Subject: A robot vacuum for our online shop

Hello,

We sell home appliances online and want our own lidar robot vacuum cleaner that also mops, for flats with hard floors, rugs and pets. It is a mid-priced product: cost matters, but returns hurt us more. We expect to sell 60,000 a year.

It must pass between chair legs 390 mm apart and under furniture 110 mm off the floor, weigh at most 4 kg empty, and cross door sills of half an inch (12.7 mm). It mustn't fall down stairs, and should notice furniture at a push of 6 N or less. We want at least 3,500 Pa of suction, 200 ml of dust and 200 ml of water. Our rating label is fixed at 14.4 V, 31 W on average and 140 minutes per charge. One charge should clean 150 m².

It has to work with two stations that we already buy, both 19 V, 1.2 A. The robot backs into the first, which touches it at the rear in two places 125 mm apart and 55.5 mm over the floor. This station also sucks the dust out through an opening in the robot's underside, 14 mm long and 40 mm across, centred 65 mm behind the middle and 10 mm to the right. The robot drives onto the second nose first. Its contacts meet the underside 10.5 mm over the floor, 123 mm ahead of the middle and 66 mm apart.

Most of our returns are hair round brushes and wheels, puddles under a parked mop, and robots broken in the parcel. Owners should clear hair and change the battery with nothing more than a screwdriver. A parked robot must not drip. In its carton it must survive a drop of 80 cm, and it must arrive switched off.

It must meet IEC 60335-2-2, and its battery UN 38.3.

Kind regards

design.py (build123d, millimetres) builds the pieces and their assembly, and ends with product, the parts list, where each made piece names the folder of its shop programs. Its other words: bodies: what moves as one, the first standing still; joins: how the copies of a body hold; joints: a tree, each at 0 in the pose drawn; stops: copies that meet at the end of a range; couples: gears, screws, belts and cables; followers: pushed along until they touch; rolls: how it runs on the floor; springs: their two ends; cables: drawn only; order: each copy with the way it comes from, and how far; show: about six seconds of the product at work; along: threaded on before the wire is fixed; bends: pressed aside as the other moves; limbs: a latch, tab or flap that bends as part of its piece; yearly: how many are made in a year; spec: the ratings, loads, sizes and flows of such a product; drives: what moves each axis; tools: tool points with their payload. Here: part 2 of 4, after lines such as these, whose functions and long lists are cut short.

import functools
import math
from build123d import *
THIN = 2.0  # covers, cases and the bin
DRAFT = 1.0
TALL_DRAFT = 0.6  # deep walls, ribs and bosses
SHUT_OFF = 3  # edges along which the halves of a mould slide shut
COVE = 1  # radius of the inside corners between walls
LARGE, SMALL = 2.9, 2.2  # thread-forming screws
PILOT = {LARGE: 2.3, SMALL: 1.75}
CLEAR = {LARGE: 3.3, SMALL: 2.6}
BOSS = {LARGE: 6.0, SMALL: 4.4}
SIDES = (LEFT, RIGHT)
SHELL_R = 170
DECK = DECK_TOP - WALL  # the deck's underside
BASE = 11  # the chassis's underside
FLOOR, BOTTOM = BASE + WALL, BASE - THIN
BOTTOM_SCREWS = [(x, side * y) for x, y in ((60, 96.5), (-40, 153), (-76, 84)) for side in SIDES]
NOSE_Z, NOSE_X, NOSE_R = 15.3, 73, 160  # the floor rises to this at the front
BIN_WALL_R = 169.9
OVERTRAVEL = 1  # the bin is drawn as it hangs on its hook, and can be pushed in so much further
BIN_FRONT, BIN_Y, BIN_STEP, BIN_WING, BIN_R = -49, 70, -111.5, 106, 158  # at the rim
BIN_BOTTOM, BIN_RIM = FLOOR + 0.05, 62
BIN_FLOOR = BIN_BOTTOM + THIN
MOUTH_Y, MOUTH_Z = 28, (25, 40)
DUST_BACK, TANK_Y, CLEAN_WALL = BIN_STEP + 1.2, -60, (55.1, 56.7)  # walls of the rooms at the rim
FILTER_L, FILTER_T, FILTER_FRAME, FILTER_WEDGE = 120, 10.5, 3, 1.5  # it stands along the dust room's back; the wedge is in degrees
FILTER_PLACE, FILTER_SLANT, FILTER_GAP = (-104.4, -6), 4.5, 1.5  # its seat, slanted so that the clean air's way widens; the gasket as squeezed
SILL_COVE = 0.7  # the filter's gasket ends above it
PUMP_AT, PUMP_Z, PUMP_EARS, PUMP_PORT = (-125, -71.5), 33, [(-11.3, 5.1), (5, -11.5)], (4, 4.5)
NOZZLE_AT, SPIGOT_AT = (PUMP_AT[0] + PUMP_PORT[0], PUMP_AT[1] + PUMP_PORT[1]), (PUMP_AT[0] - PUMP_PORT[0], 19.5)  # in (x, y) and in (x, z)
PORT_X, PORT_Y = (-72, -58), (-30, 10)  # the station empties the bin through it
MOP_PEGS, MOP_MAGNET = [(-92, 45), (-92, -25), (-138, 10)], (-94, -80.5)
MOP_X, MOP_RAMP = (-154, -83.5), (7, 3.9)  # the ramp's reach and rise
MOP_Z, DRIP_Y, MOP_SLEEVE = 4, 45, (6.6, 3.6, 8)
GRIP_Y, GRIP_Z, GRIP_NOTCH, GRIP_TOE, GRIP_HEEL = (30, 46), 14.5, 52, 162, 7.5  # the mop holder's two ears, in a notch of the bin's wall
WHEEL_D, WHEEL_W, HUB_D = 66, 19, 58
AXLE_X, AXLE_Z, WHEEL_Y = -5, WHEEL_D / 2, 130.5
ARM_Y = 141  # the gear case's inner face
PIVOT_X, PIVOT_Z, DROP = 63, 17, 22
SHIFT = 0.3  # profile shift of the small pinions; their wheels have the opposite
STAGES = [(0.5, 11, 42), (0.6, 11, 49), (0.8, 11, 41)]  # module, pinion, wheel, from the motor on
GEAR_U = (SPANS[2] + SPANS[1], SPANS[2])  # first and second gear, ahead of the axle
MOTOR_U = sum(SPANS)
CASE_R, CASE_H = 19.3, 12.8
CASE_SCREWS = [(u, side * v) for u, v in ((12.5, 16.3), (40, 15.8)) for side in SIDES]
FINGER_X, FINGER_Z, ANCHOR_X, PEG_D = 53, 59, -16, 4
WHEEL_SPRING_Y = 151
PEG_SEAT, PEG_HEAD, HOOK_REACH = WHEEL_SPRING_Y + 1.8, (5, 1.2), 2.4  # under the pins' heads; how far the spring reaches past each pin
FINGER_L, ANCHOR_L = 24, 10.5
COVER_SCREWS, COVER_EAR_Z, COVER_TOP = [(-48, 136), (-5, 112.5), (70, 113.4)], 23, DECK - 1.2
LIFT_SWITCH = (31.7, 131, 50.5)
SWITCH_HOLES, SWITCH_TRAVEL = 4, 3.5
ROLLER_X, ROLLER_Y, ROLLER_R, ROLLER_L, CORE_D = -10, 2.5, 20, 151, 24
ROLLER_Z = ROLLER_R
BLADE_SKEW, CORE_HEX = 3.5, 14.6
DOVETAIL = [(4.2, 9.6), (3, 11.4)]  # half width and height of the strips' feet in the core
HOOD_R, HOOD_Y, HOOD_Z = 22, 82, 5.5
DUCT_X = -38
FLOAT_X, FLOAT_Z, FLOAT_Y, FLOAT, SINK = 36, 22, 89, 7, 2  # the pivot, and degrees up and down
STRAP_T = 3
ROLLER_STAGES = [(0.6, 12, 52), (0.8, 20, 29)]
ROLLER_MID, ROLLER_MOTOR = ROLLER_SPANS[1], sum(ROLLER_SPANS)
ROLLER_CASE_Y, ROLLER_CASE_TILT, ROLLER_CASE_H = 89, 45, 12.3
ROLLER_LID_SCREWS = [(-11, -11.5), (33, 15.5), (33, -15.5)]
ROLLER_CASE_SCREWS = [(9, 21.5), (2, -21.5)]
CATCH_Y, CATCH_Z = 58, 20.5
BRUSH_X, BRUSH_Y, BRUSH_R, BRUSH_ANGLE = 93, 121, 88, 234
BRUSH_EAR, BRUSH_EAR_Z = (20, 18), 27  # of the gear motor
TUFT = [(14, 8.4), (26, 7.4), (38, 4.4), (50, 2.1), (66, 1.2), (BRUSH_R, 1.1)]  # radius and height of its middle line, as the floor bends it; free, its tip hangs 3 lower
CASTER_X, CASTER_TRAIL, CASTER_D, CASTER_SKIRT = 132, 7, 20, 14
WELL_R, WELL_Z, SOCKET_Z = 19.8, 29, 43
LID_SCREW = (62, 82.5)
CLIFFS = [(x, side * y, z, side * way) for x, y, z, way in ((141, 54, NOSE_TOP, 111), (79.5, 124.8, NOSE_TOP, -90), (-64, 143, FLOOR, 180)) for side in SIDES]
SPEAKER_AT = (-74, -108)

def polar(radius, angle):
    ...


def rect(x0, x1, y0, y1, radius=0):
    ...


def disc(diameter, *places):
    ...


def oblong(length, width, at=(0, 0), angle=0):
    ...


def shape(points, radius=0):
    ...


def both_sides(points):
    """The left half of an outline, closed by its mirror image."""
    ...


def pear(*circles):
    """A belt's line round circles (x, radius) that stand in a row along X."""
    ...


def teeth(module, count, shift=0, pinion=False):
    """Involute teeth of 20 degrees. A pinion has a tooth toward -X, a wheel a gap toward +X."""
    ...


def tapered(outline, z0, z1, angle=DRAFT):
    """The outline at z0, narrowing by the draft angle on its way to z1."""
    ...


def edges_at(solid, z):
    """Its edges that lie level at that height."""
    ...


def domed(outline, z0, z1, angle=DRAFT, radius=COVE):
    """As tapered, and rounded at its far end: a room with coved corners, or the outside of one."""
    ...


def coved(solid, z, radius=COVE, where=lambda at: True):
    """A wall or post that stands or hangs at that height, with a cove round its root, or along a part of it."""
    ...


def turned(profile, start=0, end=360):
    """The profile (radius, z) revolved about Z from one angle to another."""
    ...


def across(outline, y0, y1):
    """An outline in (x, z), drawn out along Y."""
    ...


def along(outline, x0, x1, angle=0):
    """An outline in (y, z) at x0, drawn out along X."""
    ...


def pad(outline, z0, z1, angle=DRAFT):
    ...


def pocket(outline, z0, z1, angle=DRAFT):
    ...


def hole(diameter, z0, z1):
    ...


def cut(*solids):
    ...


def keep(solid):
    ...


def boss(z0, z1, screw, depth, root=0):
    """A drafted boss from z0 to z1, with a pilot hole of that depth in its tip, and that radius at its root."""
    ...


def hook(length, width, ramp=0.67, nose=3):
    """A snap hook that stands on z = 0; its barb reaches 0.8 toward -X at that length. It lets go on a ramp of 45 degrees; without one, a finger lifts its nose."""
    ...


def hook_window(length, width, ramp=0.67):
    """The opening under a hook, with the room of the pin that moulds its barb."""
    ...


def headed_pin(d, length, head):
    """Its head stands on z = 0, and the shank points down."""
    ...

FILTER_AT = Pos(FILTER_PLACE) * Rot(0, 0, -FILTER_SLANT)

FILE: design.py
def make_lid_gasket():
    """It lies on the rim, and between dust and clean air on the filter and the wall beside it."""
    with BuildPart() as gasket:
        dust = rect(BIN_STEP, BIN_FRONT - 4, 4 - BIN_Y, CLEAN_WALL[0] - 1.5) & FILTER_AT * rect(FILTER_GAP + 3, 70, -80, 80)
        pad(rect(BIN_STEP - 0.3, BIN_FRONT, -BIN_Y, BIN_Y, 1) - dust, 0, 2, 0)
    return gasket.part


def make_inlet_flap():
    with BuildPart() as flap:
        pad(rect(-MOUTH_Y - 3, MOUTH_Y + 3, MOUTH_Z[0] - 3, MOUTH_Z[1] + 9, 2), 0, 0.5, 0)
    return flap.part


def make_emptying_flap():
    with BuildPart() as flap:
        pad(rect(PORT_X[0] - 3, PORT_X[1] + 6.5, PORT_Y[0] - 3, PORT_Y[1] + 3, 2), 0, 2, 0)
    return flap.part


FILTER_FACE = FILTER_AT * Pos(FILTER_GAP, 0, BIN_FLOOR) * Rot(0, -TALL_DRAFT, 0) * Location(Plane.YZ)  # the clean face, which leans like its seat; Z points to the dust
FILTER_H, PLEAT, SPONGE_T = BIN_RIM - BIN_FLOOR - 0.2, (7.5, 3), 2  # the pleats' depth and pitch


def filter_outline(inset=0, radius=1):
    return rect(inset - FILTER_L / 2, FILTER_L / 2 - inset, inset, FILTER_H - inset, radius)


def make_hepa_filter():
    """Its frame is a wedge, which frees the gasket as it is lifted by its lug. Mesh and sponge lie in it, ahead of the pleats; a rib keys it."""
    half, (deep, pitch) = FILTER_L / 2, PLEAT
    top = FILTER_T + FILTER_H * math.tan(math.radians(FILTER_WEDGE + TALL_DRAFT))
    count = int((FILTER_L - 2 * FILTER_FRAME) / pitch) - 1
    with BuildPart() as cassette:
        add(along(shape([(0, 0), (0, FILTER_T - 0.8), (0.8, FILTER_T + 0.8 * (top - FILTER_T) / FILTER_H), (FILTER_H, top), (FILTER_H, 0)]), -half, half))  # its lower edge has a lead-in
        keep(tapered(filter_outline(), 0, top, 0))
        pocket(filter_outline(FILTER_FRAME), 0, top, 0)
        pad(Sketch() + [rect(x - 0.4, x + 0.4, 2, FILTER_H - 2) for x in (pitch * (k - (count - 1) / 2) for k in range(count))], 0.2, deep, 0)
        pad(rect(-15, 15, FILTER_H - 2, FILTER_H), FILTER_T, top + 8, 0)
        pad(rect(5 - half, 7 - half, 0, FILTER_FRAME), FILTER_T - 1, FILTER_T + 5, 0)
    return cassette.part


def make_filter_gasket():
    with BuildPart() as gasket:  # between the filter and its sill and jambs
        pad(rect(-FILTER_L / 2, FILTER_L / 2, SILL_COVE, FILTER_H, 1) - rect(2.5 - FILTER_L / 2, FILTER_L / 2 - 2.5, FILTER_FRAME, FILTER_H + 5, 1), 0, 2, 0)
    return gasket.part


def make_filter_sponge():
    with BuildPart() as sponge:
        pad(filter_outline(FILTER_FRAME), 0, SPONGE_T, 0)
    return sponge.part


def make_mesh_filter():
    with BuildPart() as mesh:
        pad(filter_outline(FILTER_FRAME + 0.1), 0, 1, 0)
        pocket(Sketch() + [rect(x - 8.6, x + 8.6, z - 8.9, z + 8.9) for x in (18.6 * (k - 2.5) for k in range(6)) for z in (FILTER_H / 2 - 9.5, FILTER_H / 2 + 9.5)], 0, 1, 0)
    return mesh.part


def make_water_pump():
    """A roller pump on an upright gear motor. At rest its rollers pinch the tube shut, so the tank can't drain."""
    u, v = PUMP_PORT
    with BuildPart() as pump:
        pad(disc(16), 0, 10, 0)
        pad(disc(12), 10, 27, 0)
        pad(disc(2.5, (u, v), (-u, -v)), 0, -4, 0)
        for x, y in PUMP_EARS:
            pad(oblong(math.hypot(x, y) + 5.6, 5.6, (x / 2, y / 2), math.degrees(math.atan2(y, x))), 0, 2, 0)
        pocket(disc(CLEAR[SMALL], *PUMP_EARS), 0, 2, 0)
    return pump.part


def make_contact_plate():
    with BuildPart() as plate:
        add(along(rect(-6.4, 6.4, -2.9, 2.9), -2.1, 0))
        add(along(rect(-7.5, 7.5, -4.5, 4.5), -3.3, -2.1))
    return plate.part


def mop_plan(grow=0):
    with BuildSketch() as outline:
        add(disc(336 + 2 * grow, (0, 38)) & disc(336 + 2 * grow, (0, -38)) & rect(MOP_X[0] - grow, MOP_X[1] + grow, -150, 150))
        fillet(outline.vertices(), 8)
    return outline.sketch


MOP_RAMP_Y = 94


def mop_ears():
    return Sketch() + [rect(-175, MOP_X[0] + 6, *(side * y for y in GRIP_Y)) for side in SIDES]


def make_mop_holder():
    """One channel leads the water from the bin's nozzle to the middle, a second shares it between two holes."""
    (x, y), top = NOZZLE_AT, MOP_Z + THIN
    channels = lambda width: oblong(width - y, width, (x, y / 2), 90) + oblong(2 * DRIP_Y + width, width, (x + 8.5, 0), 90)
    with BuildPart() as holder:
        pad(mop_plan(), MOP_Z, top + 2.5)
        pocket(mop_plan(-1.6), top + 2.5, top)
        pad(channels(10) - channels(7) - rect(x, x + 8.5, -3, 3), top, top + 2.5, 0)
        ear = [(150, MOP_Z), (GRIP_TOE, MOP_Z), (BIN_WALL_R, GRIP_HEEL), (BIN_WALL_R - 0.1, GRIP_Z), (BIN_WALL_R - 2, GRIP_Z), (BIN_WALL_R - 2.1, GRIP_HEEL + 1.2), (161.6, top), (150, top)]
        add(turned(ear, 160, 200) & tapered(mop_ears(), MOP_Z, GRIP_Z))
        front, (reach, rise) = MOP_X[1], MOP_RAMP  # the ramp leads a threshold under the pad
        add(across(shape([(front - 0.8, MOP_Z), (front, MOP_Z), (front + reach, MOP_Z + rise), (front + reach, top + 2.5), (front + reach - 2.6, top + 2.5), (front - 0.8, top - 0.3)]), -MOP_RAMP_Y, MOP_RAMP_Y))
        with Locations(MOP_MAGNET):  # it tells the robot that the mop is on
            pad(disc(8.8), top, top + 2.5)
            hole(6.1, top + 0.5, top + 2.5)
        with Locations(*MOP_PEGS):  # rubber sleeves in these grip the bin's pegs
            pad(disc(MOP_SLEEVE[0] + 3.4), top, BIN_BOTTOM)
            pocket(disc(MOP_SLEEVE[0] + 0.2), BIN_BOTTOM, top, TALL_DRAFT)
        with Locations(*((x + 8.5, side * DRIP_Y) for side in SIDES)):
            hole(2, MOP_Z, top)
    return holder.part


def make_mop_pad():
    with BuildPart() as cloth:
        pad(mop_plan(1), 0, MOP_Z + 0.3, 0)
    return cloth.part


def make_mop_tape():
    with BuildPart() as tape:
        pad(rect(-8, 8, -50, 50), 0, 1, 0)
    return tape.part


# An arm's own frame: X forward from the axle, Z outward from the case's inner face.

ARM = {side: Pos(AXLE_X, side * ARM_Y, AXLE_Z) * Rot(-90 * side, 0, 0) for side in SIDES}
PIVOT_UV, FINGER_UV = (PIVOT_X - AXLE_X, PIVOT_Z - AXLE_Z), (FINGER_X - AXLE_X, FINGER_Z - AXLE_Z)
WHEEL_OUT = WHEEL_Y + WHEEL_W / 2 - ARM_Y
WHEEL_IN = WHEEL_OUT - WHEEL_W
BEARING_Z = (-3, -9.5)
END_PLAY = 0.2  # the hub seats on the axle's end and leaves the bearings free
HEX_END, HEX_AF = -15.4, 6.4
PIVOT_END, PIVOT_BORE, FINGER_BORE = -21.6, 3.15, 3.97
GEAR_PIN_Z, PIVOT_PIN_Y = (0.9, 14.9), (116.8, 146.8)  # all these pins are shut in at both ends
AXLE_D, AXLE_HEAD, AXLE_HEAD_Z, AXLE_TAP = 8, 10, (5, 7.6), (3, 10, 7.5)  # the tap: thread, drilled and tapped depth
LEVER_T, SPRING_SHOULDER = 2.5, WHEEL_SPRING_Y - 3.7
WHEEL_MOTOR_HOLES, ROLLER_MOTOR_HOLES = 8.5, 8  # the faces of a 370 and a 385 motor, M2.5


def case_plan(grow=0):
    r = CASE_R + grow
    with BuildSketch() as outline:
        add(rect(0, MOTOR_U + 6 + grow, -r, r))
        fillet(outline.vertices().group_by(Axis.X)[-1], 12 + grow)
        Circle(r)
    return outline.sketch


@functools.cache
def make_right_wheel_arm():
    (pu, pv), (fu, fv) = PIVOT_UV, FINGER_UV
    with BuildPart() as arm:
        pad(case_plan(), 0, CASE_H, TALL_DRAFT)
        lever = shape([(40, -17), (pu, pv - 4.4), (pu + 3, pv + 3.3), (55, 2)]) + disc(9, PIVOT_UV)
        pad(lever, 0, LEVER_T)
        pad(lever - disc(25.4, (MOTOR_U, 0)) - rect(35, 48, -14.5, 0), 0, -1.8, 0)
        pad(shape([(36, -18.4), (pu, pv - 1.6), (pu, pv + 0.6), (36, -16.2)]), 0, -9, TALL_DRAFT)  # a rib from the case to the pivot's boss
        pad(shape([(42, 17), (fu - 2.3, fv + 2.5), (fu + 3.2, fv - 1), (55, 6)]), 0, LEVER_T)
        cut(domed(case_plan(-1.7), CASE_H, THIN, TALL_DRAFT, 0.8))
        pad(disc(7.6, PIVOT_UV), 0, PIVOT_END, TALL_DRAFT)
        pad(disc(8, FINGER_UV), 0, SPRING_SHOULDER - ARM_Y, TALL_DRAFT)
        pocket(disc(FINGER_BORE, FINGER_UV), 0, SPRING_SHOULDER - ARM_Y, 0)  # its pin carries the spring, ends the drop and trips the lift switch
        add(coved(tapered(disc(20.4), 0, BEARING_Z[1] + 0.2), 0))
        pad(disc(4.6, *((u, 0) for u in GEAR_U)), THIN, THIN + 0.5, 0)
        with Locations(*CASE_SCREWS):
            boss(THIN, CASE_H, SMALL, 8)
        pocket(disc(13.6), -10, THIN)
        for floor, way in ((BEARING_Z[0], 1), (BEARING_Z[1] + 5, -1)):  # seats of two 688 bearings, with a lead-in
            cut(turned([(0, floor), (7.96, floor), (7.96, floor + way * 2.9), (8.2, floor + way * 5), (0, floor + way * 5)]))
        pocket(disc(PIVOT_BORE, PIVOT_UV), PIVOT_END, LEVER_T, 0)
        pocket(disc(1.97, *((u, 0) for u in GEAR_U)), GEAR_PIN_Z[0], THIN + 0.5, 0)
        pocket(disc(6.5, (MOTOR_U, 0)) + disc(2.8, *((MOTOR_U, side * WHEEL_MOTOR_HOLES) for side in SIDES)), 0, THIN + 0.5, 0)
    return arm.part


def make_left_wheel_arm():
    with BuildPart() as arm:
        add(make_right_wheel_arm().mirror(Plane.XZ))
    return arm.part


LID_T = 2.2


def make_arm_lid():
    with BuildPart() as lid:
        pad(case_plan(-0.15), CASE_H, CASE_H + LID_T, 0)
        pad((case_plan(-1.85) - case_plan(-3.1)) - rect(3, 46, -30, 30), CASE_H, CASE_H - 1.5, 0)  # locates it in the case
        with Locations(*((u, 0) for u in GEAR_U)):
            pad(disc(4.6), CASE_H - 0.5, GEAR_PIN_Z[1] + 1.2, 0)
            hole(2.1, CASE_H - 0.5, GEAR_PIN_Z[1] + 0.1)
        pad(disc(3, (MOTOR_U, 0)), CASE_H, 7.9)  # keeps the pinion on its shaft
        with Locations(*CASE_SCREWS):
            hole(CLEAR[SMALL], CASE_H, CASE_H + LID_T)
    return lid.part


def d_bore(d):
    """Tight on a motor's shaft with a flat of 0.4."""
    return disc(d - 0.05) & rect(-d, d / 2 - 0.42, -d, d)


def make_wheel_pinion():
    with BuildPart() as pinion:
        pad(teeth(STAGES[0][0], STAGES[0][1], SHIFT, True), 2.8, 6.8, 0)
        pocket(d_bore(2), 2.8, 6.8, 0)
    return pinion.part


def make_first_gear():
    with BuildPart() as gear:
        pad(teeth(STAGES[0][0], STAGES[0][2], -SHIFT), 3.2, 6.4, 0)
        pad(teeth(STAGES[1][0], STAGES[1][1], SHIFT, True), 6.4, 12.1, 0)
        pad(disc(4.6), 2.7, 3.2, 0)
        hole(2.15, 2.7, 12.1)
    return gear.part


def make_second_gear():
    with BuildPart() as gear:
        pad(teeth(STAGES[1][0], STAGES[1][2], -SHIFT), 8.2, 11.6, 0)
        pad(teeth(STAGES[2][0], STAGES[2][1], SHIFT, True), 2.7, 8.2, 0)
        pad(disc(4.6), 11.6, 12.1, 0)
        hole(2.15, 2.7, 12.1)
    return gear.part


def hexagon(across_flats, radius=0):
    return shape([polar(across_flats / math.sqrt(3), 60 * k) for k in range(6)], radius)


def make_output_gear():
    """It drives the axle by its hexagon head."""
    seat, top = AXLE_HEAD_Z
    with BuildPart() as gear:
        pad(teeth(STAGES[2][0], STAGES[2][2], -SHIFT), 2.8, top, 0)
        pocket(disc(25) - disc(15), top, seat, 0)
        pad(disc(10.4), THIN, 2.8, 0)
        pocket(hexagon(AXLE_HEAD + 0.1), top, seat, 0)
        hole(AXLE_D + 0.1, THIN, seat)
    return gear.part


def make_wheel_axle():
    seat, top = AXLE_HEAD_Z
    with BuildPart() as axle:
        add(turned([(0, BEARING_Z[1]), (AXLE_D / 2 - 0.3, BEARING_Z[1]), (AXLE_D / 2, BEARING_Z[1] + 0.3), (AXLE_D / 2, seat), (0, seat)]))  # in the 688 bearings
        pad(hexagon(AXLE_HEAD), seat, top, 0)
        pad(hexagon(HEX_AF), BEARING_Z[1], HEX_END, 0)
        thread, drilled, tapped = AXLE_TAP
        hole(thread, HEX_END, HEX_END + tapped)
        hole(thread - 0.5, HEX_END, HEX_END + drilled)
    return axle.part


def hub_rim():
    return tapered(disc(HUB_D), WHEEL_OUT, WHEEL_IN, TALL_DRAFT)


def make_wheel_hub():
    with BuildPart() as hub:
        add(hub_rim())
        pocket(disc(HUB_D - 2 * THIN), WHEEL_OUT, WHEEL_IN + THIN, TALL_DRAFT)
        pad(disc(10.7), WHEEL_IN + THIN, BEARING_Z[1] - END_PLAY)
        add([Rot(0, 0, 60 * k) * tapered(rect(4.8, HUB_D / 2 - 1.2, -0.75, 0.75), WHEEL_IN + THIN, BEARING_Z[1] - 1.5, TALL_DRAFT) for k in range(6)])
        web = WHEEL_IN + THIN
        fillet([e for e in hub.edges() if abs((e @ 0.5).Z - (web + BEARING_Z[1] - 1.5) / 2) < 1] + edges_at(hub.part, web), 0.8)
        pocket(hexagon(HEX_AF + 0.2), BEARING_Z[1], HEX_END, TALL_DRAFT)
        hole(6.4, WHEEL_IN, HEX_END - THIN)
        hole(3.4, WHEEL_IN, HEX_END)
    return hub.part


def tread(lugs=16):
    step, r = 360 / lugs, WHEEL_D / 2
    with BuildSketch() as outline:
        with BuildLine():
            for at in (k * step for k in range(lugs)):
                ThreePointArc(*(polar(r, at + part * step) for part in (-0.26, 0, 0.26)))
                Polyline(polar(r, at + 0.26 * step), polar(r - 2, at + 0.34 * step), polar(r - 2, at + 0.66 * step), polar(r, at + 0.74 * step))
        make_face()
    return outline.sketch


def make_tyre():
    """Two rows of lugs, half a pitch apart."""
    middle = WHEEL_OUT - WHEEL_W / 2
    with BuildPart() as tyre:
        pad(tread(), middle, WHEEL_OUT, TALL_DRAFT)
        pad(Rot(0, 0, 360 / 32) * tread(), middle, WHEEL_IN, TALL_DRAFT)
        cut(hub_rim())
    return tyre.part


def cover_openings():
    """Open from below: over the motor, for the gear case, and for the motor's end."""
    room = rect(20, PIVOT_X + 5, 119, 140, 2) + rect(20, PIVOT_X + 5, 130, 143.9)
    case = tapered(rect(-27.5, 30.4, 130, 152), FLOOR, AXLE_Z + CASE_R, SHUT_OFF) + tapered(rect(20, PIVOT_X - 3.8, 130, 152), FLOOR, 47, SHUT_OFF)
    case &= tapered(rect(-40, 80, 140.4, 160), FLOOR, DECK, TALL_DRAFT)
    return [domed(room, FLOOR, 47, TALL_DRAFT), case, tapered(rect(27, 59.7, 90, 121), FLOOR, 47, TALL_DRAFT)]


def pivot_hole():
    return across(disc(2.96, (PIVOT_X, PIVOT_Z)), 90, PIVOT_PIN_Y[1] + 0.1)


@functools.cache
def make_left_wheel_cover():
    swing = math.radians(DROP)
    du, dv = FINGER_X - PIVOT_X, FINGER_Z - PIVOT_Z
    stop_x, stop_z = PIVOT_X + du * math.cos(swing) - dv * math.sin(swing), PIVOT_Z + du * math.sin(swing) + dv * math.cos(swing) - PEG_D / 2
    x, y, z = LIFT_SWITCH
    with BuildPart() as cover:
        add(domed(rect(-44, 28.9, 116.8, 143.7, 4), FLOOR, COVER_TOP, TALL_DRAFT, COVE + THIN))
        pad(rect(20, PIVOT_X + 9, 116.8, 140.8), FLOOR, 49, TALL_DRAFT)
        pad(rect(20, PIVOT_X + 9, 116.8, 119.8), FLOOR, 60, TALL_DRAFT)  # carries the spring's pull over the opening for the motor's end
        fillet(edges_at(cover.part, 49).filter_by(Axis.X).sort_by(Axis.Y)[0], COVE)
        pad(rect(PIVOT_X + 2.5, PIVOT_X + 9, 113.4, 118), FLOOR, COVER_EAR_Z + THIN, TALL_DRAFT)
        with Locations(*COVER_SCREWS):
            pad(disc(10), FLOOR, COVER_EAR_Z + THIN)
            pocket(disc(6.7), FLOOR, COVER_EAR_Z)
            hole(CLEAR[LARGE], COVER_EAR_Z, COVER_EAR_Z + THIN)
        cut(domed(rect(-41.8, 26.7, 119, 141.5, 2), FLOOR, COVER_TOP - THIN, TALL_DRAFT))
        pad(shape([(PIVOT_X - 8, 139), (PIVOT_X + 9, 139), (PIVOT_X + 9, 145), (PIVOT_X + 5, 147.8), (PIVOT_X - 8, 147.8)]), FLOOR, 45.5, TALL_DRAFT)  # holds the pivot's outer end
        cut(*cover_openings(), pivot_hole())
        add(Plane.XZ * tapered(disc(8, (ANCHOR_X, FINGER_Z)), -142, -SPRING_SHOULDER, TALL_DRAFT))  # holds the spring's anchor pin
        fillet(cover.edges(Select.LAST).filter_by(GeomType.ELLIPSE), COVE)
        cut(across(disc(FINGER_BORE, (ANCHOR_X, FINGER_Z)), 142, SPRING_SHOULDER))
        pad(rect(stop_x - 2, stop_x + 2, 137.5, 140.2), 49, stop_z, 0)
        add(across(shape([(27.5, 49), (34.5, 49), (27.5, 63)]), 130, 145) & tapered(rect(27, 36, 138.1, 140.3), 49, 63, TALL_DRAFT))  # backs the front wall against the spring's pull
        with Locations(*((x, y + side * SWITCH_HOLES) for side in SIDES)):
            pad(rect(-3.6, 2.2, -2.2, 2.2), 49, z, 0)
            pad(disc(BOSS[SMALL]), 47, z - 8)
            pocket(disc(PILOT[SMALL] + 0.1), z, z - 8, TALL_DRAFT)
    return cover.part


def make_finger_pin():
    with BuildPart() as pin:  # knurled where it sits in the arm
        add(headed_pin(PEG_D, FINGER_L, PEG_HEAD))
    return pin.part


def make_anchor_pin():
    with BuildPart() as pin:  # knurled where it sits in the cover
        add(headed_pin(PEG_D, ANCHOR_L, PEG_HEAD))
    return pin.part


def make_right_wheel_cover():
    with BuildPart() as cover:
        add(make_left_wheel_cover().mirror(Plane.XZ))
    return cover.part


# ---------------------------------------------------------------- roller unit
# The roller's own frame has Z along its axis, to the left; the gear case's has X toward the motor.

ROLLER_AT = Pos(ROLLER_X, 0, ROLLER_Z) * Rot(-90, 0, 0)
ROLLER_CASE = ROLLER_AT * Pos(0, 0, ROLLER_CASE_Y) * Rot(0, 0, -ROLLER_CASE_TILT)
HOOD_END = HOOD_Y + THIN
DUCT_Y, DUCT_Z = MOUTH_Y + 4, (22.5, 42.5)
SQUARE = 6


def arch(radius, foot):
    lean = (ROLLER_Z - foot) * math.tan(math.radians(DRAFT))
    with BuildSketch() as outline:
        with BuildLine():
            ThreePointArc((-radius, ROLLER_Z), (0, ROLLER_Z + radius), (radius, ROLLER_Z))
            Polyline((radius, ROLLER_Z), (radius + lean, foot), (-radius - lean, foot), (-radius, ROLLER_Z))
        make_face()
    return Pos(ROLLER_X, 0) * outline.sketch


def hood_room():
    room = (across(arch(HOOD_R, 0), -HOOD_END, HOOD_END) & tapered(rect(-50, 30, -HOOD_Y, HOOD_Y), 0, 50, TALL_DRAFT)).solid()
    return room.fillet(COVE, [e for e in room.edges() if abs((e @ 0.5).Y) > HOOD_Y - 1 and (e @ 0.5).Z > 1])


def hood_notches():
    return across(arch(6.1, 0), -HOOD_END, HOOD_END)


DUCT_BEAD, DUCT_PARTING = 1, DUCT_Z[0] + 4  # the bead runs over the top and down the sides as far as the slide


def duct_section(grow):
    (z0, z1), half = DUCT_Z, DUCT_Y + grow
    return shape([(half + 0.2, z0 - grow), (half - 0.2, z1 + grow), (0.2 - half, z1 + grow), (-half - 0.2, z0 - grow)], 3.7 + grow)


def duct_bore(start):
    return along(rect(THIN - DUCT_Y, DUCT_Y - THIN, DUCT_Z[0] + THIN, DUCT_Z[1] - THIN, 2), DUCT_X, start, TALL_DRAFT)


def make_roller_hood():
    outer = HOOD_R + THIN
    with BuildPart() as hood:
        add(across(arch(outer, HOOD_Z), -HOOD_END, HOOD_END))
        add(along(duct_section(0.3), ROLLER_X - 2, DUCT_X, TALL_DRAFT))
        add(along(duct_section(DUCT_BEAD) & rect(-50, 50, DUCT_PARTING, 60), DUCT_X, DUCT_X + 1))  # the bellows' cuff sits behind it
        for side in SIDES:
            for way in (-1, 1):  # the guard's catches
                pad(rect(ROLLER_X + way * (outer - 1), ROLLER_X + way * (outer + 1.2), side * CATCH_Y - 6, side * CATCH_Y + 6), HOOD_Z, CATCH_Z, TALL_DRAFT)
            pad(rect(ROLLER_X + HOOD_R, FLOAT_X + 5, side * (HOOD_END - 2.6), side * HOOD_END), FLOAT_Z - 5, FLOAT_Z + 5, TALL_DRAFT)
            add(Plane.XZ * tapered(disc(8, (FLOAT_X, FLOAT_Z)), -side * (HOOD_END - 1), -side * (FLOAT_Y - 2)))
            add(across(disc(5, (FLOAT_X, FLOAT_Z)), side * (FLOAT_Y - 2), side * (FLOAT_Y + 2.5)))
            cut(across(disc(2.2, (FLOAT_X, FLOAT_Z)), side * (HOOD_END - 1), side * (FLOAT_Y + 2.5)))
        cut(hood_room(), hood_notches())
        cut(duct_bore(ROLLER_X - 2))
        with Locations(*(ROLLER_CASE * Pos(at) for at in ROLLER_CASE_SCREWS)):
            boss(HOOD_END - ROLLER_CASE_Y, 0, SMALL, 5.5)
    return hood.part


GUARD_HOOK, GUARD_HOOK_X = (CATCH_Z - 0.05 - HOOD_Z, 8), HOOD_R + THIN + 1.3
GUARD_HALF, GUARD_RAMP = GUARD_HOOK_X + 1.5, (7.4, 8.2)  # the ramp's reach, and the height of its tip
GUARD_HOOK_AT = [Rot(0, 0, turn) * Pos(GUARD_HOOK_X, side * CATCH_Y, HOOD_Z) for turn in (0, 180) for side in SIDES]


def make_roller_guard():
    """Closes the hood from below and holds the idle cap; four long hooks snap over the hood's catches, and a finger in its mouth pulls it off. Then the roller slides right and drops out."""
    low, half, (reach, tip), idle = HOOD_Z - 2.2, GUARD_HALF, GUARD_RAMP, ROLLER_Y - ROLLER_L / 2
    with BuildPart() as guard:
        pad(rect(-half, half, -HOOD_END - 2, HOOD_END + 2, 2), low, HOOD_Z, 0)
        chamfer(guard.edges().group_by(Axis.Z)[0], 0.6)
        add(across(shape([(half - 0.6, low), (half + reach, tip), (half + reach, tip + 0.8), (half + reach - 2, tip + 0.8), (half, HOOD_Z), (half - 0.6, HOOD_Z)]), -HOOD_Y, HOOD_Y))  # rides up on a carpet's edge
        pocket(rect(-15, 15, idle - 1.5, idle + ROLLER_L + 1.5, 1), low, HOOD_Z, 0)
        pad(rect(-5.8, 5.8, idle - 5.9, idle - 3.8), HOOD_Z, ROLLER_Z - 6.05)  # keeps the roller in its socket
        add([tapered(rect(-5.8, 5.8, side * HOOD_Y, side * HOOD_END), HOOD_Z, ROLLER_Z - 6.05) for side in SIDES])
        add([tapered(rect(way * 8, way * 18, side * (HOOD_END + 0.15), side * (HOOD_END + 1.6)), HOOD_Z, HOOD_Z + 2.5) for side in SIDES for way in (-1, 1)])  # locate it endwise
        with Locations(*GUARD_HOOK_AT):
            cut(hook_window(*GUARD_HOOK))
            add(hook(*GUARD_HOOK))
    return guard.part


LIP = [(0, 0), (-6, 0), (-6, -0.5), (-1.2, -0.5), (-4.6, -2.85), (-4.3, -3.25), (0, -0.3)]  # foot and trailing blade


def make_guard_lip():
    """A squeegee of 0.5, which bends aside as the unit sinks onto its roller."""
    with BuildPart() as lip:
        pad(shape(LIP), -ROLLER_L / 2, ROLLER_L / 2, 0)
    return lip.part


# The bellows' inside and outside: x from the duct's end, and how far it stands off the duct
BELLOWS_IN = [(3.6, -0.3), (1.1, -0.3), (1, 1.3), (-0.7, 6.5), (-2.5, 1), (-3.2, 1), (-4.9, 6.5), (-6.9, 0.7), (-8.5, 0.7), (-12.8, 3.9)]
BELLOWS_OUT = [(3.6, 1.4), (1.5, 1.4), (-0.35, 7.1), (-1.05, 7.1), (-2.85, 1.6), (-4.55, 7.1), (-5.25, 7.1), (-7.15, 1.6), (-8.5, 1.7), (-12.8, 4.7)]
BAY_FRONT = BIN_FRONT - 0.5 + OVERTRAVEL
BELLOWS_FLANGE = (BAY_FRONT + 2.2, BAY_FRONT + 3.5)


def bellows_section(off):
    return rect(-DUCT_Y - off, DUCT_Y + off, DUCT_Z[0] - off, DUCT_Z[1] + off, 3.7 + off)


def bellows_skin(stations):
    sections = [Plane.YZ.offset(DUCT_X + x) * bellows_section(off) for x, off in stations]
    return Solid.make_loft([s.wire() for s in sections], ruled=True)


def make_bellows():
    """Two folds of 0.5 in 30 Shore A. Its cuff floats with the duct; its flange's two beads wedge in slots of the chassis, so that its lip stays round the bin's mouth."""
    with BuildPart() as bellows:
        add(bellows_skin(BELLOWS_OUT))
        add(along(rect(-DUCT_Y - 13, DUCT_Y + 13, DUCT_Z[0] - 8.1, DUCT_Z[1] + 8.1, 3), *BELLOWS_FLANGE))
        add([along(rect(side * (DUCT_Y + 9), side * (DUCT_Y + 13), DUCT_Z[0] - 6, DUCT_Z[1] + 6), BELLOWS_FLANGE[0], BELLOWS_FLANGE[0] + 2) for side in SIDES])
        cut(bellows_skin(BELLOWS_IN))
    return bellows.part


def make_pivot_cap():
    with BuildPart() as cap:
        pad(rect(-4.7, 9, -1.8, 1.8) + disc(6, (9, 0)), 0, STRAP_T, 0)
        add(across(disc(9.4) & rect(-6, 6, 0, 6), -1.8, 1.8))
        cut(across(disc(5.3), -3, 3))
        pocket(disc(CLEAR[SMALL], (9, 0)), 0, STRAP_T, 0)
    return cap.part


def dovetail_slot():
    """In the core's section, toward +X."""
    (wide, low), (narrow, high) = DOVETAIL
    lean = (wide - narrow) / (high - low)
    return both_sides([(low - 0.1, wide + 0.15), (high + 1.6, narrow + 0.1 - 1.6 * lean)])


def core_key(across_flats, radius=0):
    return Rot(0, 0, 30) * hexagon(across_flats, radius)


def core_section():
    """Six dovetails hold blades and bristle rows, which the plugs shut in; a hexagon keys the plugs."""
    with BuildSketch() as section:
        add(disc(CORE_D) - [Rot(0, 0, 60 * k) * shape(dovetail_slot()) for k in range(6)])
        fillet(section.vertices(), 0.4)
        add(core_key(CORE_HEX), mode=Mode.SUBTRACT)
    return section.sketch


def make_roller_core():
    with BuildPart() as core:
        pad(core_section(), -ROLLER_L / 2, ROLLER_L / 2, 0)
    return core.part

def plug_body():
    """Flange and spigot, with the core's end at z = 0."""
    pad(disc(CORE_D + 3), 0, THIN, 0)
    spigot = core_key(CORE_HEX - 0.1, 2.8)
    pad(spigot, 0, -3, 0)
    pad(spigot, -3, -8)
    cut(domed(core_key(CORE_HEX + 2.3, 4) - spigot, 0, 0.6, 0, 0.5))  # rounds the spigot's root, and still lets the core seat on the flange
    cut(domed(core_key(CORE_HEX - 3.4, 1.4), -8, 0))


def make_drive_plug():
    with BuildPart() as plug:
        plug_body()
        square = Rot(0, 0, -ROLLER_CASE_TILT) * rect(-SQUARE / 2, SQUARE / 2, -SQUARE / 2, SQUARE / 2, 0.6)
        add(coved(tapered(square, THIN, ROLLER_CASE_Y + 1.4 - ROLLER_Y - ROLLER_L / 2, TALL_DRAFT), THIN))
        pocket(disc(2.8), 0, 10, TALL_DRAFT)
    return plug.part


def make_idle_plug():
    with BuildPart() as plug:
        plug_body()
        add(coved(tapered(disc(6.4), 0, -3.5), 0))
        pad(disc(5.4), THIN, 3.2)
        hole(2.95, -3.5, 3.2)
    return plug.part


def make_idle_cap():
    """Seat of a 683 bearing; z as on the idle plug."""
    with BuildPart() as cap:
        add(turned([(0, 8.8), (4, 8.8), (4.1, 11), (5.87, 11), (6, 3.7), (8, 3.7), (8, 2.3), (3.9, 2.3), (3.46, 3.5), (3.46, 6.5), (2.7, 6.5), (2.7, 7.2), (0, 7.2)]))
    return cap.part


def chevron(width):
    """A V along Y, which leans BLADE_SKEW each way."""
    half = ROLLER_L / 2 - 0.5
    off = half / 2 * math.tan(math.radians(BLADE_SKEW))
    return shape([(off + width / 2, 0), (width / 2 - off, half), (-width / 2 - off, half), (off - width / 2, 0), (-width / 2 - off, -half), (width / 2 - off, -half)])


def strip_foot():
    (wide, low), (narrow, high) = DOVETAIL
    return across(shape([(wide, low), (narrow, high), (-narrow, high), (-wide, low)], 0.3), 0.2 - ROLLER_L / 2, ROLLER_L / 2 - 0.2)


def roller_sweep():
    """As drawn the tips touch the floor; the unit's weight then sinks them in by about 1."""
    return across(disc(2 * ROLLER_R), -ROLLER_L, ROLLER_L)


def make_roller_blade():
    """It stands along Z in the core, whose axis is Y."""
    with BuildPart() as blade:
        add(strip_foot())
        add(tapered(chevron(1.4), DOVETAIL[1][1], ROLLER_R + 1, DRAFT) & roller_sweep())
    return blade.part


def make_bristle_row():
    half = ROLLER_L / 2 - 0.5
    tufts = [((half / 2 - abs(y)) * math.tan(math.radians(BLADE_SKEW)), y) for y in (6.2 * (k + 0.5) for k in range(-12, 12))]
    with BuildPart() as row:
        add(strip_foot())
        add(tapered(disc(2.4, *tufts), DOVETAIL[1][1], ROLLER_R + 1, 0) & roller_sweep())
    return row.part


def roller_case_plan(grow=0):
    return pear((0, 14.9 + grow), (ROLLER_MID, 18.6 + grow), (ROLLER_MOTOR, 13.5 + grow))


def make_roller_gear_case():
    with BuildPart() as case:
        pad(roller_case_plan(), 0, ROLLER_CASE_H, TALL_DRAFT)
        for u, v in ROLLER_CASE_SCREWS:
            pad(disc(6.4, (u, v)) + rect(u - 3.2, u + 3.2, v, v * 0.6), 0, THIN, 0)
        pocket(roller_case_plan(-1.7), ROLLER_CASE_H, THIN, TALL_DRAFT)
        with Locations(*ROLLER_LID_SCREWS):
            boss(0, ROLLER_CASE_H, SMALL, 8)
        pad(disc(14.6), 0, -2.5, 0)
        pad(disc(5.4, (ROLLER_MID, 0)), THIN, THIN + 0.4, 0)
        pad(disc(5.4, (ROLLER_MID, 0)), 0, -1.5, 0)
        hole(11.2, -2.5, THIN)
        pocket(disc(2.46, (ROLLER_MID, 0)), -0.4, THIN + 0.4, 0)
        pocket(disc(10.1, (ROLLER_MOTOR, 0)) + disc(2.8, *((ROLLER_MOTOR, side * ROLLER_MOTOR_HOLES) for side in SIDES)) + disc(CLEAR[SMALL], *ROLLER_CASE_SCREWS), 0, THIN, 0)
    return case.part


def make_roller_gear_lid():
    top = ROLLER_CASE_H + LID_T
    with BuildPart() as lid:
        pad(roller_case_plan(-0.15) + disc(5.4, *ROLLER_LID_SCREWS), ROLLER_CASE_H, top, 0)
        pad((roller_case_plan(-1.85) - roller_case_plan(-3.1)) - rect(-2, ROLLER_MOTOR + 2, -30, 30) - rect(-20, 0, -20, -6), ROLLER_CASE_H, ROLLER_CASE_H - 1.5, 0)
        hole(4.2, ROLLER_CASE_H, top)
        pocket(disc(2.6, (ROLLER_MID, 0)), ROLLER_CASE_H, 13.65, 0)
        pocket(disc(CLEAR[SMALL], *ROLLER_LID_SCREWS), ROLLER_CASE_H, top, 0)
    return lid.part


def make_roller_pinion():
    with BuildPart() as pinion:
        pad(teeth(ROLLER_STAGES[0][0], ROLLER_STAGES[0][1], SHIFT, True), 7.4, 11.8, 0)
        pad(disc(5.4), 7.4, 2.2)
        pocket(d_bore(2.3), 2.2, 11.8, 0)
    return pinion.part


def make_roller_gear():
    with BuildPart() as gear:
        pad(teeth(ROLLER_STAGES[0][0], ROLLER_STAGES[0][2], -SHIFT), 8, 11.3, 0)
        pad(teeth(ROLLER_STAGES[1][0], ROLLER_STAGES[1][1], 0, True), 2.6, 8, 0)
        pocket(disc(11), 11.3, 4.6)
        pad(disc(5.8), 4.6, ROLLER_CASE_H - 0.2)
        hole(2.65, 2.6, ROLLER_CASE_H)
    return gear.part


def make_roller_socket_gear():
    """The last gear, with the square that drives the roller."""
    with BuildPart() as gear:
        pad(teeth(ROLLER_STAGES[1][0], ROLLER_STAGES[1][2]), 2.8, 7.2, 0)
        pocket(disc(17), 7.2, 5)
        pad(disc(13), 2.2, 2.8, 0)
        pad(disc(11), -3, 2.2, 0)
        pad(disc(5.5), 5, ROLLER_CASE_H - 0.2)
        pad(disc(4), ROLLER_CASE_H - 0.2, ROLLER_CASE_H + LID_T, 0)
        pocket(rect(-SQUARE / 2 - 0.05, SQUARE / 2 + 0.05, -SQUARE / 2 - 0.05, SQUARE / 2 + 0.05, 0.4), -3, 2, TALL_DRAFT)
        pocket(disc(1.9), ROLLER_CASE_H + LID_T, 4, TALL_DRAFT)
    return gear.part


# ---------------------------------------------------------------- side brushes and caster

HUB_Z = (4.6, 10.4)
BRUSH_SQUARE, BRUSH_SHAFT_Z = 4.4, 7.6


def tuft_side(half, reach):
    """A tuft from the side, in (radius, z), half as thick each way."""
    with BuildSketch() as outline:
        with BuildLine():
            upper = Spline(*((r, z + half) for r, z in TUFT))
            lower = Spline(*((r, z - half) for r, z in TUFT))
            Line(upper @ 0, lower @ 0)
            Line(upper @ 1, lower @ 1)
        make_face()
        add(rect(0, reach, -5, 20), mode=Mode.INTERSECT)
    return outline.sketch


@functools.cache
def make_bristle_tuft():
    with BuildPart() as tuft:
        add(across(tuft_side(1.0, BRUSH_R + 1), -1.8, 1.8))
    return tuft.part


def make_side_brush_hub():
    (r0, z0), (r1, z1) = TUFT[:2]
    sleeve = shape([(4, z0 + 2), (r0, z0 + 2), (r0 + 5, z0 + 2), (r1, z1 + 2.1), (r1, z1 - 2.1), (r0, z0 - 2.2), (4, z0 - 2.2)])
    with BuildPart() as hub:
        add(turned([(0, HUB_Z[0]), (4.6, HUB_Z[0]), (8.8, 6.2), (9, z0), (8.9, HUB_Z[1]), (0, HUB_Z[1])]))
        add([Rot(0, 0, 120 * k) * (across(sleeve, -4, 4) & (tapered(rect(4, r1, -3, 3), z0, 12, 2) + tapered(rect(4, r1, -3, 3), z0, 4, 2))) for k in range(3)])
        pocket(disc(14.4) - disc(8.6), HUB_Z[1], 7.6, 0)
        pocket(rect(-BRUSH_SQUARE / 2 - 0.05, BRUSH_SQUARE / 2 + 0.05, -BRUSH_SQUARE / 2 - 0.05, BRUSH_SQUARE / 2 + 0.05), HUB_Z[1], BRUSH_SHAFT_Z, 0)
        hole(4.8, HUB_Z[0], BRUSH_SHAFT_Z - 1.2)
        hole(CLEAR[SMALL], HUB_Z[0], BRUSH_SHAFT_Z)
        cut(*(Rot(0, 0, 120 * k) * make_bristle_tuft() for k in range(3)))
    return hub.part


CASTER_AXLE = (-CASTER_TRAIL, CASTER_D / 2)
STEM_Z, CASTER_PIN_D, CASTER_PIN_L, CASTER_PIN_HEAD, CHEEK_Y = 22.4, 3, 18, (4.6, 1), (6.8, 9)


def caster_hole():
    return across(disc(CASTER_PIN_D - 0.05, CASTER_AXLE), -30, 30)


def make_caster_fork():
    """Its cheeks are ramps that lift the nose onto a threshold."""
    low = CASTER_SKIRT
    cheek = across(shape([(18, 25), (18, low), (16, low), (-3, 3), (-11, 6), (-16, low), (-18, low), (-18, 25)]), -10, 10)
    with BuildPart() as fork:
        add(turned([(18.8, low), (18.6, 24), (16.6, 26), (5, 26), (5, WELL_Z - 0.6), (3, WELL_Z - 0.6), (3, WELL_Z), (0, WELL_Z), (0, STEM_Z), (4, STEM_Z), (4.1, 24), (15.8, 24), (16.9, 22.9), (17.1, low)]))
        add([tapered(rect(-17.5, 17.5, *(side * y for y in CHEEK_Y)), 24.5, 3, TALL_DRAFT) & tapered(disc(35.6), 0, 25, 0) & cheek for side in SIDES])
        roots = fork.edges().filter_by(lambda e: low + 1 < (e @ 0.5).Z < 24.1 and CHEEK_Y[0] - 1 < abs((e @ 0.5).Y) < CHEEK_Y[1] + 1)
        fillet(roots + edges_at(fork.part, 26).sort_by(SortBy.RADIUS)[:1], COVE)
        hole(3.94, STEM_Z, WELL_Z)
        cut(caster_hole())
    return fork.part


def make_caster_pin():
    with BuildPart() as pin:  # knurled under its head
        add(headed_pin(CASTER_PIN_D, CASTER_PIN_L, CASTER_PIN_HEAD))
    return pin.part


def make_caster_roller():
    r = CASTER_D / 2
    with BuildPart() as roller:
        with BuildSketch(Plane.XZ):
            with BuildLine():
                ThreePointArc((r - 1.4, -6.2), (r, 0), (r - 1.4, 6.2))
                Polyline((r - 1.4, 6.2), (7, 6.2), (6.9, 1), (3.4, 1), (3.3, 6.7), (1.58, 6.7), (1.58, -6.7), (3.3, -6.7), (3.4, -1), (6.9, -1), (7, -6.2), (r - 1.4, -6.2))
            make_face()
        revolve(axis=Axis.Z)
    return roller.part


STEM_D, STEM_HEAD, STEM_TOP = 4, (6.4, 1.4), SOCKET_Z + 2.2
STEM_GROOVE = (3.2, SOCKET_Z + 0.15, SOCKET_Z + 0.8)  # its grip ring closes into this groove, so the caster pulls out from below


def make_caster_stem():
    r, (head, high), (groove, low, top) = STEM_D / 2, STEM_HEAD, STEM_GROOVE
    with BuildPart() as stem:
        add(turned([(0, STEM_Z - high), (head / 2 - 0.3, STEM_Z - high), (head / 2, STEM_Z - high + 0.3), (head / 2, STEM_Z), (r, STEM_Z), (r, low), (groove / 2, low), (groove / 2, top), (r, top),
                    (r, STEM_TOP - 0.4), (r - 0.4, STEM_TOP), (0, STEM_TOP)]))
    return stem.part


# ---------------------------------------------------------------- chassis and its fittings

CLIFF_AT = [Pos(x, y, z) * Rot(0, 0, angle) for x, y, z, angle in CLIFFS]
BRUSH_MOTOR = {side: Pos(BRUSH_X, side * BRUSH_Y) * Rot(0, 0, -90 * side) for side in SIDES}
BRUSH_SCREWS = [BRUSH_MOTOR[side] * Pos(BRUSH_EAR[0], way * BRUSH_EAR[1]) for side in SIDES for way in (-1, 1)]
BAY_BACK = BIN_STEP + 0.5 + OVERTRAVEL
CONTACT_X, CONTACT_HOLES = BAY_BACK + 6.5, 8.5
CHARGE_TAB = 5
CUP_PLACES, CUP_Z = [(LID_SCREW[0], side * LID_SCREW[1]) for side in SIDES] + BOTTOM_SCREWS, NOSE_Z - 1.7


def wheel_opening(side, reach):
    """Room for the wheel and its arm; reach is how far forward it goes beside the wheel."""
    return shape([(x, side * y) for x, y in ((-42, 119.2), (reach, 119.2), (reach, 140.4), (PIVOT_X + 5, 140.4), (PIVOT_X + 5, 143.8), (PIVOT_X - 5, 143.8), (PIVOT_X - 5, 175), (-9, 175), (-9, 158.6), (-28, 158.6), (-28, 141.3), (-42, 141.3))])


def floor_plan():
    with BuildSketch() as outline:
        Circle(NOSE_R)
        add(disc(2 * (SHELL_R - 2.7)) & rect(-180, -9, -180, 180) & (rect(-106, 0, -180, 180) + disc(2 * (SHELL_R - 2.7), (OVERTRAVEL, 0))))
        add([wheel_opening(side, PIVOT_X + 5) + rect(36, 48.5, side * 103, side * 120) for side in SIDES], mode=Mode.SUBTRACT)
        add(rect(-40, 19, -92, 105.3, 2), mode=Mode.SUBTRACT)
        add(shape(both_sides([(BAY_FRONT, 64), (BIN_STEP - 3, 64), (BIN_STEP - 3, 99), (-180, 99)])), mode=Mode.SUBTRACT)
    return outline.sketch


def under_nose():
    """The room under the raised nose, where the bumper's retainer slides."""
    return turned([(140, BASE), (146, NOSE_Z), (200, NOSE_Z), (200, BASE)], -80, 80) & tapered(rect(NOSE_X + 2.3, 220, -220, 220), BASE, 30, 3)


def speaker_holes():
    return Pos(SPEAKER_AT) * disc(3, (0, 0), *(polar(7, 60 * k) for k in range(6)))
